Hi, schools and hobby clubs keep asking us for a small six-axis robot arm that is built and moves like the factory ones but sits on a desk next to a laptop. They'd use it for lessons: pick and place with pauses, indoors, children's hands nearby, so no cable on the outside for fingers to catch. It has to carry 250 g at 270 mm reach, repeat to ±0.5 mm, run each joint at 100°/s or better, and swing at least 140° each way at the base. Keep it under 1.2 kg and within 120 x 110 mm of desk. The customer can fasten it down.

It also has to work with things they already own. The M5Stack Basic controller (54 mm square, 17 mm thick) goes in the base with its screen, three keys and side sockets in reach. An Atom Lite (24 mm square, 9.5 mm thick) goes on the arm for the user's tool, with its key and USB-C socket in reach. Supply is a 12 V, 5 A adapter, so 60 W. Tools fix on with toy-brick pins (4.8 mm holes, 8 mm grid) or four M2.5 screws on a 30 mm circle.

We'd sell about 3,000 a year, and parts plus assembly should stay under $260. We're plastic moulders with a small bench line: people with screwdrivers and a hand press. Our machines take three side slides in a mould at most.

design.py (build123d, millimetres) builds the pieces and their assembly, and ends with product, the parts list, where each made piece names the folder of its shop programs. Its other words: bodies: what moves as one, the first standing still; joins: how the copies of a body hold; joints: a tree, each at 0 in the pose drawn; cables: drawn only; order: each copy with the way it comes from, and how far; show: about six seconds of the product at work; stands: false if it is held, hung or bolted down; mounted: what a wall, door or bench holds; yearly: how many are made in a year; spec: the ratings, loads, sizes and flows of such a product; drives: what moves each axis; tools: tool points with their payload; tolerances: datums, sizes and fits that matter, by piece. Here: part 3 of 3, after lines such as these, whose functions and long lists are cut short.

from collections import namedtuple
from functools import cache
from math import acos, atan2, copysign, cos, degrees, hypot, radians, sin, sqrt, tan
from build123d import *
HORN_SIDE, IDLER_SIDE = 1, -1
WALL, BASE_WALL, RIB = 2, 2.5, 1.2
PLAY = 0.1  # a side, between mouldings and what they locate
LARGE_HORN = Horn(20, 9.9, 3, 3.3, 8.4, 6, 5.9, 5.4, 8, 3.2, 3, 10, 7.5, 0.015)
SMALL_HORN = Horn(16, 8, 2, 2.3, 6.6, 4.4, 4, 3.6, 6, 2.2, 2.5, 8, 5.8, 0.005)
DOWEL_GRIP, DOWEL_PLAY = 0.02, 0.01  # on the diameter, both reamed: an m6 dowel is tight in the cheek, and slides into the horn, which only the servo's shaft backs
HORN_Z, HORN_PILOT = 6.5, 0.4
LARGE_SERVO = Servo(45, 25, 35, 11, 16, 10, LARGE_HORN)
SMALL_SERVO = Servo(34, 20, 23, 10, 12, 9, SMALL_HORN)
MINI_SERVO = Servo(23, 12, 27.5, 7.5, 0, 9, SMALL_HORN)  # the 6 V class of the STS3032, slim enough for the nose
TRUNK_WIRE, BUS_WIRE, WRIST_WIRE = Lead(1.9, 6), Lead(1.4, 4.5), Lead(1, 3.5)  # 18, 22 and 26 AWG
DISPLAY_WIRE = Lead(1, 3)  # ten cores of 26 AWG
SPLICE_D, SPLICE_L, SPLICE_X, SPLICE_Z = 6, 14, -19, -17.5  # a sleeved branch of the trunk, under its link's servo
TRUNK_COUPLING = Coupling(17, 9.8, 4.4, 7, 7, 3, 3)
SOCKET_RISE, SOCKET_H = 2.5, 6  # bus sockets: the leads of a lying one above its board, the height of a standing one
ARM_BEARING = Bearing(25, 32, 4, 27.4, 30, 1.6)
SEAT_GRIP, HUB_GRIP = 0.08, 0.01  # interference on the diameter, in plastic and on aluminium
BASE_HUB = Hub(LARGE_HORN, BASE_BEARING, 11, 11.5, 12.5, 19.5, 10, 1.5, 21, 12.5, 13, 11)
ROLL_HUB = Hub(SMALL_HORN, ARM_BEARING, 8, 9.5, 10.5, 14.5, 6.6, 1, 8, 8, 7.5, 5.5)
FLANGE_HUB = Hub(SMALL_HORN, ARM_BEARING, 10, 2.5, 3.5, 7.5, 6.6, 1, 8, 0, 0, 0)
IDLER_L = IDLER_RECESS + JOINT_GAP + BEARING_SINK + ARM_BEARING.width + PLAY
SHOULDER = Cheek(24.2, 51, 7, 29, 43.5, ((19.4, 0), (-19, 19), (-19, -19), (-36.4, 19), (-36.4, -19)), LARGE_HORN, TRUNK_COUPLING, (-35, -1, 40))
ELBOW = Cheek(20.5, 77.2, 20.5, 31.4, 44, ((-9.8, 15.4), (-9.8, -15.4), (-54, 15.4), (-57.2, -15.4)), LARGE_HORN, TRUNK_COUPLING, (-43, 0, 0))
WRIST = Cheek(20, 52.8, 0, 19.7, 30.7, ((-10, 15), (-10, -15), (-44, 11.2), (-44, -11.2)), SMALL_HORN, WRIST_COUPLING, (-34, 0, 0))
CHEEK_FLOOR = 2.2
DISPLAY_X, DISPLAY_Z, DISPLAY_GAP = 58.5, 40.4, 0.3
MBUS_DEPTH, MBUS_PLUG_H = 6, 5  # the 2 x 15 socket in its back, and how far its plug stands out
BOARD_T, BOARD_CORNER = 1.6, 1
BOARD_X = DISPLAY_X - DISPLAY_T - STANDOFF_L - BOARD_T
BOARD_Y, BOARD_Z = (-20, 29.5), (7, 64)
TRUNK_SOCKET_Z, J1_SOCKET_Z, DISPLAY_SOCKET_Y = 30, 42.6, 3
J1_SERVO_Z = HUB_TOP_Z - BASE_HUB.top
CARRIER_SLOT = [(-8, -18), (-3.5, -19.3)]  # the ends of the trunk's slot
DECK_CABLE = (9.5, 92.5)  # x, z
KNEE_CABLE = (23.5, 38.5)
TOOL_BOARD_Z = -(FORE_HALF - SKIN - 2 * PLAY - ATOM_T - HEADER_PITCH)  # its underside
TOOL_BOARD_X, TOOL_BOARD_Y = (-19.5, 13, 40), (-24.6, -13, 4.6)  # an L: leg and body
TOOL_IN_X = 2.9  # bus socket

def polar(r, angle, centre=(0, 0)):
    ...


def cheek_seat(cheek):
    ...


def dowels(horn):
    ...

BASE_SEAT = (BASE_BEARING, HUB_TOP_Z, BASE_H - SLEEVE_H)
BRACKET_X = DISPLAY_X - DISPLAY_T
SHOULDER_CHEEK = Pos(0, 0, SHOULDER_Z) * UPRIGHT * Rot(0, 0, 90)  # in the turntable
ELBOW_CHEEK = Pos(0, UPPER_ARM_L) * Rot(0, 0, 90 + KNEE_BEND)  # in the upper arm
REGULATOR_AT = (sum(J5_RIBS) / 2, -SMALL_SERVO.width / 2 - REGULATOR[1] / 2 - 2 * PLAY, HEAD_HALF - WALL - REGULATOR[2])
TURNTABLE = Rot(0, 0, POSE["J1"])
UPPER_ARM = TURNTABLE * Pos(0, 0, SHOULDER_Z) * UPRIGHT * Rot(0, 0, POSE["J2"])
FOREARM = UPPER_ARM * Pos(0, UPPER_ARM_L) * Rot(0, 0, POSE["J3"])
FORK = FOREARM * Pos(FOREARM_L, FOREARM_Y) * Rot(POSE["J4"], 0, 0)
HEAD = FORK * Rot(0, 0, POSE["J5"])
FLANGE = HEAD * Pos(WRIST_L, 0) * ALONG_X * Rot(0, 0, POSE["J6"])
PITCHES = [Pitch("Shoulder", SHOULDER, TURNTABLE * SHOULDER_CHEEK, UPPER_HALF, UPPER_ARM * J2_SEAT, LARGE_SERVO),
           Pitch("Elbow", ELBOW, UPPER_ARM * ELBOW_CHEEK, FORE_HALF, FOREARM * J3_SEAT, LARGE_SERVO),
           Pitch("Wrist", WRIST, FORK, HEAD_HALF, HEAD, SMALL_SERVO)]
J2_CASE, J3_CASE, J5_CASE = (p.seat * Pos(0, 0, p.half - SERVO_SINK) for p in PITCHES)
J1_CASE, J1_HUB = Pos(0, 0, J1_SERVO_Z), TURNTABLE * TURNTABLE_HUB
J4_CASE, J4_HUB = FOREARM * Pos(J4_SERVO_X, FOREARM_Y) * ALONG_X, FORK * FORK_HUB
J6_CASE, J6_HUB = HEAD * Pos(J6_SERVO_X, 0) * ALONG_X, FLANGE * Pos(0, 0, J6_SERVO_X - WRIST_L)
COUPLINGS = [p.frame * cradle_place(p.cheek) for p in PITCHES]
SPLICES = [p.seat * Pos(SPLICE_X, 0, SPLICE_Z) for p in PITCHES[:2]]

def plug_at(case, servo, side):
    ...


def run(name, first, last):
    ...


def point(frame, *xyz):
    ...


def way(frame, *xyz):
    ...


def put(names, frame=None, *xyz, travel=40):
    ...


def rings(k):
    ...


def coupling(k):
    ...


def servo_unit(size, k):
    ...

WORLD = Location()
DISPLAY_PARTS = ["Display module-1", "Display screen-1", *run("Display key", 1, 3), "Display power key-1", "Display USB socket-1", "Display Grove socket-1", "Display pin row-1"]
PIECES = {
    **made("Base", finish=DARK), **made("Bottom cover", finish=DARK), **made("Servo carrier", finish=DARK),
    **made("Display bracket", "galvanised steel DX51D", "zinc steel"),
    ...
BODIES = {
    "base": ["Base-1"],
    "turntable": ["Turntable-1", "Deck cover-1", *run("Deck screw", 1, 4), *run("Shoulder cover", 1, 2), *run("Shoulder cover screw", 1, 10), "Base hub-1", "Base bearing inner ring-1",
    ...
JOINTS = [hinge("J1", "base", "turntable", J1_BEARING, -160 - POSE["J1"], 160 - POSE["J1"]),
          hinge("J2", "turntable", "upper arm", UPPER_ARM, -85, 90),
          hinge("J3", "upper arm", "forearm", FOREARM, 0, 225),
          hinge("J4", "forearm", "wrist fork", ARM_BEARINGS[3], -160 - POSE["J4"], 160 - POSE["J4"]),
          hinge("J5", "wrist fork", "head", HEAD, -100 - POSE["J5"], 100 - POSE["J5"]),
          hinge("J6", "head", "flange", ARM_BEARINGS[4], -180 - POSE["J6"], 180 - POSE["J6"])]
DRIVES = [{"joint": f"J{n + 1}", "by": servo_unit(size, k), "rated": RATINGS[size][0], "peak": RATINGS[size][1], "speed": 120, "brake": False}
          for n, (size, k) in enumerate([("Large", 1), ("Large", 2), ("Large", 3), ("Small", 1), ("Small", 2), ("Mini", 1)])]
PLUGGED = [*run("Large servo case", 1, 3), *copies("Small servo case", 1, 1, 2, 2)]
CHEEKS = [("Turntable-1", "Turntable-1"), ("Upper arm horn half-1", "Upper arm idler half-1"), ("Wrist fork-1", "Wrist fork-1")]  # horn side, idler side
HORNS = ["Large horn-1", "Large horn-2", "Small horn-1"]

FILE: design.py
DOWELS = [run("Large dowel", 1, 2), run("Large dowel", 3, 4), run("Small dowel", 1, 2)]
SPLINED = zip(["Base hub-1", *HORNS[:2], "Roll hub-1", HORNS[2], "Flange hub-1"], [*run("Large servo output", 1, 3), *run("Small servo output", 1, 2), "Mini servo output-1"])
JOINS = [*(["Tool flange-1", name, "overmould"] for name in run("Flange insert", 1, 4)),
         *([f"Bus plug-{k + 1}", case, "press"] for k, case in enumerate(PLUGGED)),  # a friction lock that comes apart by hand
         *([*coupling(k), "press"] for k in (1, 2, 3)), ["Display plug-1", "Display module-1", "press"],  # likewise
         *([coupling(k + 1)[0], cheeks[1], "press"] for k, cheeks in enumerate(CHEEKS)),
         *([name, "Display bracket-1", "press"] for name in run("Standoff", 1, 4)),
         *([socket, output, "press"] for socket, output in SPLINED),
         *([name, cheeks[0], "press"] for names, cheeks in zip(DOWELS, CHEEKS) for name in names),
         ["Atom module-1", "Tool board-1", "solder"],  # only its pin rows are soldered; it is plugged on, and the shell keeps it there
         ["Base bearing inner ring-1", "Base hub-1", "press"], ["Base bearing outer ring-1", "Base-1", "press"],
         *([rings(k + 1)[0], cheeks[1], "press"] for k, cheeks in enumerate(CHEEKS)),
         *([rings(k)[1], f"Idler-{k}", "press"] for k in (1, 2, 3)),
         [rings(4)[1], "Roll hub-1", "press"], [rings(5)[1], "Flange hub-1", "press"]]


def held(size, frame, d, z, at=(0, 0)):
    """A round seat that is d across, by a point on its face."""
    return {"features": [{"at": point(frame, at[0], at[1] - d / 2, z), "size": size}]}


def bored(frame, seat):
    bearing, shoulder, mouth = seat
    return held("H7", frame, bearing.outer - SEAT_GRIP, (shoulder + mouth) / 2)


TOLERANCES = {"Base": bored(WORLD, BASE_SEAT),
              **{name: bored(frame, cheek_seat(cheek)) for name, frame, cheek in (("Turntable", SHOULDER_CHEEK, SHOULDER), ("Upper arm idler half", ELBOW_CHEEK, ELBOW), ("Wrist fork", WORLD, WRIST))},
              **{name: held("js6", WORLD, hub.bearing.bore, hub.seat_z + 2) for name, hub in (("Base hub", BASE_HUB), ("Roll hub", ROLL_HUB), ("Flange hub", FLANGE_HUB))},
              **{name: held("H7", WORLD, horn.dowel + DOWEL_PLAY, HORN_Z - 2, dowels(horn)[0]) for name, horn in (("Large horn", LARGE_HORN), ("Small horn", SMALL_HORN))},
              "Idler": held("js7", WORLD, ARM_BEARING.bore, IDLER_L / 2)}


def servo_steps(size, k, case, screws, plugs):
    """Plugs into the servo, the servo onto its bosses, and its four screws."""
    unit = f"{size} servo {k}"
    return [{"group": unit, "steps": [put(servo_unit(size, k)), put(plugs, case, 1, 0, 0)]}, put([f"@{unit}"], case, 0, 0, -1, travel=60), put(screws, case, 0, 0, -1, travel=50)]


def roll_steps(case, hub, bearing, centre):
    """A rolling joint's hub, with its bearing, goes onto the servo."""
    group = hub.removesuffix("-1")
    return [{"group": group, "steps": [put([hub]), put(bearing, case, 0, 0, 1)]}, put([f"@{group}"], case, 0, 0, 1), put([centre], case, 0, 0, 1)]


def mount_steps(k, link, screws, washers=()):
    """The link slides in between the cheeks and over onto the horn's pilot, and is dowelled and screwed; the idler goes in through the bearing; then the leads are coupled."""
    frame, place, (socket, plug) = PITCHES[k - 1].frame, COUPLINGS[k - 1], coupling(k)
    return [{"put": [f"@{link}"], "path": [way(frame, 0, 0, -HORN_PILOT - PLAY), way(frame, 90, 0, 0)]}, *(put(names, frame, 0, 0, 1) for names in (DOWELS[k - 1], washers, screws) if names),
            put(rings(k), frame, 0, 0, -1), put([f"Idler-{k}"], frame, 0, 0, -1), put(run("Idler screw", 3 * k - 2, 3 * k), frame, 0, 0, -1),
            {"group": f"coupling {k}", "steps": [put([socket]), put([plug], place, -1, 0, 0)]}, put([f"@coupling {k}"], frame, 0, 0, -1)]


def cover_steps(pitch):
    n = len(pitch.cheek.screws)
    lids = ["Elbow horn cover-1", "Elbow idler cover-1"] if pitch.cheek is ELBOW else run(f"{pitch.name} cover", 1, 2)
    return [step for k, side in enumerate((1, -1)) for step in (put([lids[k]], pitch.frame, 0, 0, side), put(run(f"{pitch.name} cover screw", k * n + 1, k * n + n), pitch.frame, 0, 0, side))]


# Every lead is a finished one, and each link is wired and closed by itself. A link's supply lead ends in a socket, which waits in the mouth of
# its idler's bore while the link slides between the cheeks; bearing and idler go on over it, and it is drawn out and coupled under the cover.
# The outgoing plug passes the J1 hub and the deck's window, the knee's window, or the J4 hub. The base board and the forearm's lid are
# plugged while they lie beside their place, on their leads' slack. Of the leads the order shows plugs, couplings and splices
ORDER = [
    put(["Base-1"]),
    {"group": "J1 drive", "steps": [
        put(["Servo carrier-1"]), *servo_steps("Large", 1, J1_CASE, run("Servo screw", 1, 4), ["Bus plug-1"]),
        *roll_steps(J1_CASE, "Base hub-1", ["Base bearing outer ring-1", "Base bearing inner ring-1"], "Large centre screw-1")]},
    put(["@J1 drive"], WORLD, 0, 0, -1, travel=100), put(run("Carrier screw", 3, 4), WORLD, 0, 0, -1, travel=90),
    {"group": "controller", "steps": [
        put(["Display bracket-1"]), put(run("Standoff", 1, 4), WORLD, 1, 0, 0), {"group": "display", "steps": [put(DISPLAY_PARTS)]}, put(["@display"], WORLD, 1, 0, 0),
        put(run("Display screw", 1, 4), WORLD, -1, 0, 0), put(["Display plug-1"], WORLD, -1, 0, 0),
        put(["Base board-1"], WORLD, -1, 0, 0), put(run("Base board screw", 1, 4), WORLD, -1, 0, 0)]},
    {"put": ["@controller"], "path": [[-2.5, 0, 0], [0, 0, -90]]}, put(run("Carrier screw", 1, 2), WORLD, 0, 0, -1, travel=90),
    put(["Bottom cover-1"], WORLD, 0, 0, -1, travel=80), put(run("Bottom screw", 1, 4), WORLD, 0, 0, -1, travel=80),
    put(["Turntable-1"], WORLD, 0, 0, 1), put(run("Large horn screw", 1, 4), WORLD, 0, 0, 1, travel=90),
    put(["Deck cover-1"], WORLD, 0, 0, 1, travel=80), put(run("Deck screw", 1, 4), WORLD, 0, 0, 1, travel=80),
    {"group": "upper arm", "steps": [
        put(["Upper arm horn half-1"]), *servo_steps("Large", 2, J2_CASE, run("Servo screw", 5, 8), ["Bus plug-2"]), put(["Splice-1"], UPPER_ARM, 0, 0, -1),
        put(["Upper arm idler half-1"], UPPER_ARM, 0, 0, -1), put(run("Upper arm screw", 1, 3), UPPER_ARM, 0, 0, -1, travel=60),
        put(["Large horn-1"], UPPER_ARM, 0, 0, 1), put(["Large centre screw-2"], UPPER_ARM, 0, 0, 1)]},
    *mount_steps(1, "upper arm", run("Large horn screw", 5, 8), run("Horn washer", 1, 4)),
    {"group": "forearm", "steps": [
        put(["Forearm horn half-1"]), *servo_steps("Large", 3, J3_CASE, run("Servo screw", 9, 12), ["Bus plug-3"]),
        {"group": "J4 drive", "steps": [
            put(["Roll bracket-1"]), *servo_steps("Small", 1, J4_CASE, run("Roll servo screw", 1, 4), run("Bus plug", 4, 5)),
            *roll_steps(J4_CASE, "Roll hub-1", rings(4), "Small centre screw-1")]},
        put(["@J4 drive"], FOREARM, 0, 0, -1, travel=60), put(["Splice-2"], FOREARM, 0, 0, -1),
        {"group": "forearm lid", "steps": [
            put(["Forearm idler half-1"]), {"group": "tool controller", "steps": [put(["Tool board-1"]), put(["Atom module-1"], FOREARM, 0, 0, -1)]},
            put(["@tool controller"], FOREARM, 0, 0, 1, travel=50), put(run("Tool board screw", 1, 2), FOREARM, 0, 0, 1)]},
        put(["@forearm lid"], FOREARM, 0, 0, -1), put(run("Forearm screw", 1, 4), FOREARM, 0, 0, -1, travel=50),
        put(["Large horn-2"], FOREARM, 0, 0, 1), put(["Large centre screw-3"], FOREARM, 0, 0, 1)]},
    *mount_steps(2, "forearm", run("Large horn screw", 9, 12), run("Horn washer", 5, 8)),
    put(["Wrist fork-1"], FORK, 1, 0, 0), put(run("Small horn screw", 1, 4), FORK, 1, 0, 0, travel=90),
    {"group": "head", "steps": [
        put(["Head horn half-1"]), *servo_steps("Small", 2, J5_CASE, run("Servo screw", 13, 16), run("Bus plug", 6, 7)),
        {"group": "J6 drive", "steps": [put(servo_unit("Mini", 1)), *roll_steps(J6_CASE, "Flange hub-1", rings(5), "Small centre screw-3")]},
        put(["@J6 drive"], HEAD, 0, 0, -1, travel=50), put(["Servo strap-1"], HEAD, 0, 0, -1), put(run("Strap screw", 1, 2), HEAD, 0, 0, -1),
        put(["Step-down module-1"], HEAD, 0, 0, -1), put(["Head idler half-1"], HEAD, 0, 0, -1), put(run("Head screw", 1, 4), HEAD, 0, 0, -1),
        put(["Small horn-1"], HEAD, 0, 0, 1), put(["Small centre screw-2"], HEAD, 0, 0, 1)]},
    *mount_steps(3, "head", run("Small horn screw", 5, 8)),
    {"group": "flange", "steps": [put(run("Flange insert", 1, 4)), put(["Tool flange-1"], FLANGE, 0, 0, -1)]},
    put(["@flange"], FLANGE, 0, 0, 1), put(run("Flange screw", 1, 4), FLANGE, 0, 0, 1),
    *(step for pitch in PITCHES for step in cover_steps(pitch)),
]


# ---------------------------------------------------------------- leads
def on(body, frame, *corners):
    return [(body, (frame * Pos(*at)).position) for at in corners]


def lead(wire, corners):
    """A lead along corners (body, place), each rounded to the lead's bend."""
    stops = [(*corners[0], (corners[1][1] - corners[0][1]).normalized())]
    for (_, before), (body, at), (_, after) in zip(corners, corners[1:], corners[2:]):
        a, b = (at - before).normalized(), (after - at).normalized()
        turn = a.get_angle(b)
        reach = wire.bend * tan(radians(turn / 2)) if turn > 35 else min((at - before).length / 2, (after - at).length / 2, 3)
        r, inward, steps = reach / tan(radians(turn / 2)), (b - a * a.dot(b)).normalized(), int(turn // 25) + 1
        for t in (radians(turn) * k / steps for k in range(steps + 1)):
            place = at - a * reach + a * r * sin(t) + inward * r * (1 - cos(t))
            if (place - stops[-1][1]).length > 0.5:
                stops.append((body, place, a * cos(t) + inward * sin(t)))
    stops.append((*corners[-1], stops[-1][2]))
    return {"d": wire.d, "finish": "black rubber", "through": [[body, [round(v, 2) for v in at], [round(v, 4) for v in heading]] for body, at, heading in stops]}


def coil(fixed, turning, frame, hub, z, radii, sweep):
    """The clock spring round a hub's neck that takes up a rolling joint's travel; its inner end, tied to the neck, leads to the hub's hole."""
    steps, (inner, outer) = round(sweep / 30), radii
    corners = [(*polar(inner + (outer - inner) * k / steps, -sweep * k / steps), z) for k in range(steps, 1, -1)] + [(hub.cable_r - 1, 0, z)]
    return on(fixed, frame, *corners[:steps // 2]) + on(turning, frame, *corners[steps // 2:])


def at_coupling(k, body, end, *corners):
    """Out of the back of coupling k's socket (end 1) or plug (end -1); the corners are in its frame, from that back."""
    size = PITCHES[k].cheek.coupling
    return on(body, COUPLINGS[k] * Pos(size.length if end > 0 else -size.grip, 0, size.height / 2), (0, 0, 0), *corners)


def through_idler(k, fixed, turning, wire, z):
    """Over the bearing and along the joint's axis, where the lead only twists, to the height z in the link."""
    pitch = PITCHES[k]
    return on(fixed, pitch.frame, (0, 0, IDLER_SIDE * (pitch.cheek.face - WALL - wire.d / 2 - PLAY))) + on(turning, pitch.seat, (0, 0, z))


def at_splice(k, body, end, y, *corners):
    """Out of splice k toward the joint's axis (end 1) or away from it (end -1); the corners are in its frame."""
    return on(body, SPLICES[k], (end * SPLICE_L / 2, y, 0), *corners)


def at_servo(body, case, servo, side, *corners):
    """Out of a servo's plug; the corners are in the plug's frame."""
    return on(body, plug_at(case, servo, side), (0, 0, 0), *corners)


def servo_branch(k, body, case):
    return at_splice(k, body, 1, -2, (16, -4, 0.5)) + at_servo(body, case, LARGE_SERVO, 1, (11, 0, 0))[::-1]


SOCKET_X = BOARD_X + BOARD_T + SOCKET_RISE
TOOL_SOCKET_Z = TOOL_BOARD_Z + BOARD_T + SOCKET_RISE
J1_COIL_Z, J4_COIL_Z = 8, 5.2  # above the servo's face
SLOT_X, SLOT_Y = CARRIER_SLOT[0]
# Both leads of the base board lie in a loop under the J1 servo, long enough to plug the board outside the base
J1_LEAD = (on("base", WORLD, (SOCKET_X, BOARD_Y[0], J1_SOCKET_Z), (SOCKET_X, -29, J1_SOCKET_Z), (9, -24, J1_SOCKET_Z), (5, -18, 22), (-24, -12, 22), (-24, 16, 22), (4, 16, 22))
           + at_servo("base", J1_CASE, LARGE_SERVO, -1, (12, 0, 0), (18, 4, -9))[::-1])
BASE_TRUNK = (on("base", WORLD, (SOCKET_X, BOARD_Y[0], TRUNK_SOCKET_Z), (SOCKET_X, -33, TRUNK_SOCKET_Z), (SOCKET_X - 4, -30, 14), (6, -20, 13), (6, 20, 13), (-30, 20, 13), (-30, -18, 13),
                 (SLOT_X, -22, 30), (SLOT_X, SLOT_Y - 1, J1_SERVO_Z + J1_COIL_Z))
              + coil("base", "turntable", J1_HUB, BASE_HUB, J1_COIL_Z, (8, 20.5), 450)
              + on("turntable", TURNTABLE, (0, BASE_HUB.cable_r - 1, DECK_CABLE[1]), (DECK_CABLE[0], 22, DECK_CABLE[1]))
              + at_coupling(0, "turntable", -1, (-6.2, 0, 0))[::-1])
SHOULDER_LEAD = (at_coupling(0, "turntable", 1, (5.5, 0, 0), (7.5, 8.5, 7)) + through_idler(0, "turntable", "upper arm", TRUNK_WIRE, SPLICE_Z) + at_splice(0, "upper arm", 1, 0))
KNEE_LEAD = (at_splice(0, "upper arm", -1, 0) + on("upper arm", UPPER_ARM, (*KNEE_CABLE, SPLICE_Z), (*KNEE_CABLE, -ELBOW.inner - CHEEK_FLOOR - TRUNK_COUPLING.height / 2))
             + at_coupling(1, "upper arm", -1))
ELBOW_LEAD = (at_coupling(1, "upper arm", 1, (4, 0, 0), (12, 0, 5.1)) + through_idler(1, "upper arm", "forearm", TRUNK_WIRE, SPLICE_Z) + at_splice(1, "forearm", 1, 0))
J4_LEAD = (at_splice(1, "forearm", -1, 1.5, (-12, 1.5, 0), (-12, 11, 1)) + on("forearm", FOREARM, (6, 10, -13)) + at_servo("forearm", J4_CASE, SMALL_SERVO, 1, (22.5, 0, 0))[::-1])
# The tool board's lead lies in a loop in the forearm's tail, long enough to plug the board with the lid off
TOOL_LEAD = (at_splice(1, "forearm", -1, -1.5, (-12, -1.5, 0))
             + on("forearm", FOREARM, (-26, -23, -20), (-18, -15, -25.5), (-29, -4, -25.5), (-19, 6, -24), (TOOL_IN_X, 6, TOOL_SOCKET_Z), (TOOL_IN_X, TOOL_BOARD_Y[1], TOOL_SOCKET_Z)))
WRIST_LEAD = (at_servo("forearm", J4_CASE, SMALL_SERVO, -1, (21.5, 0, 0)) + on("forearm", J4_CASE, (11.5, -10.7, -8), (11.5, -10.7, J4_COIL_Z), (12.5, 0, J4_COIL_Z))
              + coil("forearm", "wrist fork", J4_HUB, ROLL_HUB, J4_COIL_Z, (5.3, 10.6), 1020)
              + on("wrist fork", FORK, (-45, 0, 1 - ROLL_HUB.cable_r)) + at_coupling(2, "wrist fork", -1, (-9.5, 0, 0))[::-1])
HEAD_LEAD = (at_coupling(2, "wrist fork", 1, (3, 0, 0), (9, 0, 4.1)) + through_idler(2, "wrist fork", "head", WRIST_WIRE, -15)
             + at_servo("head", J5_CASE, SMALL_SERVO, 1, (10, 0, 0))[::-1])
REGULATOR_X, REGULATOR_Y, REGULATOR_Z = REGULATOR_AT
REGULATOR_LEAD = (at_servo("head", J5_CASE, SMALL_SERVO, -1, (6, 0, -0.5)) + on("head", HEAD, (REGULATOR_X + 2.5, REGULATOR_Y, -9), (REGULATOR_X + 2.5, REGULATOR_Y, REGULATOR_Z)))
J6_LEAD = on("head", HEAD, (REGULATOR_X + 4.8, REGULATOR_Y, REGULATOR_Z), (REGULATOR_X + 4.8, REGULATOR_Y, -5.5), (13.5, REGULATOR_Y, -5.5), (13.5, -MINI_SERVO.width / 2, -5.5))
# The display's lead stands in a loop between the upper standoffs, long enough to plug the board before it is screwed on
DISPLAY_LEAD_X, DISPLAY_LOOP_Z = (BOARD_X + BOARD_T + SOCKET_H, BRACKET_X - MBUS_PLUG_H), 62
DISPLAY_LOOP_X = (DISPLAY_LEAD_X[0] + DISPLAY_WIRE.bend, DISPLAY_LEAD_X[0] + 3 * DISPLAY_WIRE.bend)
DISPLAY_LEAD = on("base", Pos(0, DISPLAY_SOCKET_Y), (DISPLAY_LEAD_X[0], 0, DISPLAY_Z), (DISPLAY_LOOP_X[0], 0, DISPLAY_Z), (DISPLAY_LOOP_X[0], 0, DISPLAY_LOOP_Z),
                  (DISPLAY_LOOP_X[1], 0, DISPLAY_LOOP_Z), (DISPLAY_LOOP_X[1], 0, DISPLAY_Z), (DISPLAY_LEAD_X[1], 0, DISPLAY_Z))
LEADS = [*(lead(TRUNK_WIRE, corners) for corners in (BASE_TRUNK, SHOULDER_LEAD, KNEE_LEAD, ELBOW_LEAD)),
         *(lead(BUS_WIRE, corners) for corners in (J1_LEAD, servo_branch(0, "upper arm", J2_CASE), servo_branch(1, "forearm", J3_CASE), J4_LEAD, TOOL_LEAD)),
         *(lead(WRIST_WIRE, corners) for corners in (WRIST_LEAD, HEAD_LEAD, REGULATOR_LEAD, J6_LEAD))]

product = {
    "name": "Desktop six-axis robot arm",
    "yearly": 3000,
    "pieces": PIECES,
    "bodies": BODIES,
    "joins": JOINS,
    "joints": JOINTS,
    "drives": DRIVES,
    "tools": [{"on": "Tool flange-1", "at": point(FLANGE, 0, 0, 0), "payload_kg": 0.25}],
    # Rails: 12 V 5 A from the outside adapter through the jack, a 5 A fuse and the reverse switch; 5 V 2 A from a step-down on each board
    #   (display module 0.5 A, Grove ports; Atom 0.2 A, tool pins), each behind a diode, so that USB can't feed the servos;
    #   3.3 V for the bus buffers; 6 V 2 A from the module in the head.
    # Each servo holds its own bridge, magnetic encoder and overload trip, and takes ground, supply and data from the three-core bus.
    #   The trunk (BASE_TRUNK, SHOULDER_LEAD, KNEE_LEAD, ELBOW_LEAD; 18 AWG, 8.5 A plugs) feeds J2 to J6, 8.1 A if all five stalled.
    #   On 22 AWG and 3 A plugs, none with more than 2.7 A at stall: J1 on J1_LEAD from the base board; J2 and J3 each on a branch from a splice;
    #   J4 (1 A) with the wrist on J4_LEAD; the tool board (1.1 A: the Atom, and the gripper's socket behind a resettable fuse) on TOOL_LEAD.
    #   On 26 AWG and 2 A plugs, 1.7 A at stall: J5 (1 A) on WRIST_LEAD and HEAD_LEAD; J6 (1.2 A at 6 V) on REGULATOR_LEAD and J6_LEAD.
    # The display module commands the bus through DISPLAY_LEAD, ten cores from its M-Bus. The Grove ports, the tool pins and the gripper's socket are the user's.
    # The arm has no brake or fan: it is stopped by command or by the latching stop button between adapter and jack, which cuts the supply.
    # The adapter with its cord and the stop button, and the plugs at the boards, are left off
    "cables": [lead(DISPLAY_WIRE, DISPLAY_LEAD), *LEADS],
    "order": ORDER,
    "tolerances": TOLERANCES,
    "show": [{"move": {"J1": 0, "J2": -50, "J3": 15, "J4": -6, "J5": -8, "J6": 0}, "seconds": 1},
             {"move": {"J2": -68, "J3": 22, "J5": 3}, "seconds": 0.6},
             {"move": {"J2": -20, "J3": 30, "J5": -50}, "seconds": 0.8},
             {"move": {"J1": 100, "J2": 5, "J3": 45, "J4": 80, "J5": 10, "J6": 100}, "seconds": 1.2},
             {"move": {"J1": 170, "J2": -50, "J3": 15, "J4": -6, "J5": -8, "J6": 180}, "seconds": 1.1},
             {"move": {"J2": -68, "J3": 22, "J5": 3}, "seconds": 0.5},
             {"move": {"J2": -30, "J3": 20, "J5": -30}, "seconds": 0.5},
             {"move": {"J1": 0, "J2": 0, "J3": 0, "J4": 0, "J5": 0, "J6": 0}, "seconds": 1.6}],
    "stands": False,
    "mounted": ["Base-1"],
    "spec": {"grams": 1000, "volts": 12, "watts": 60},
}
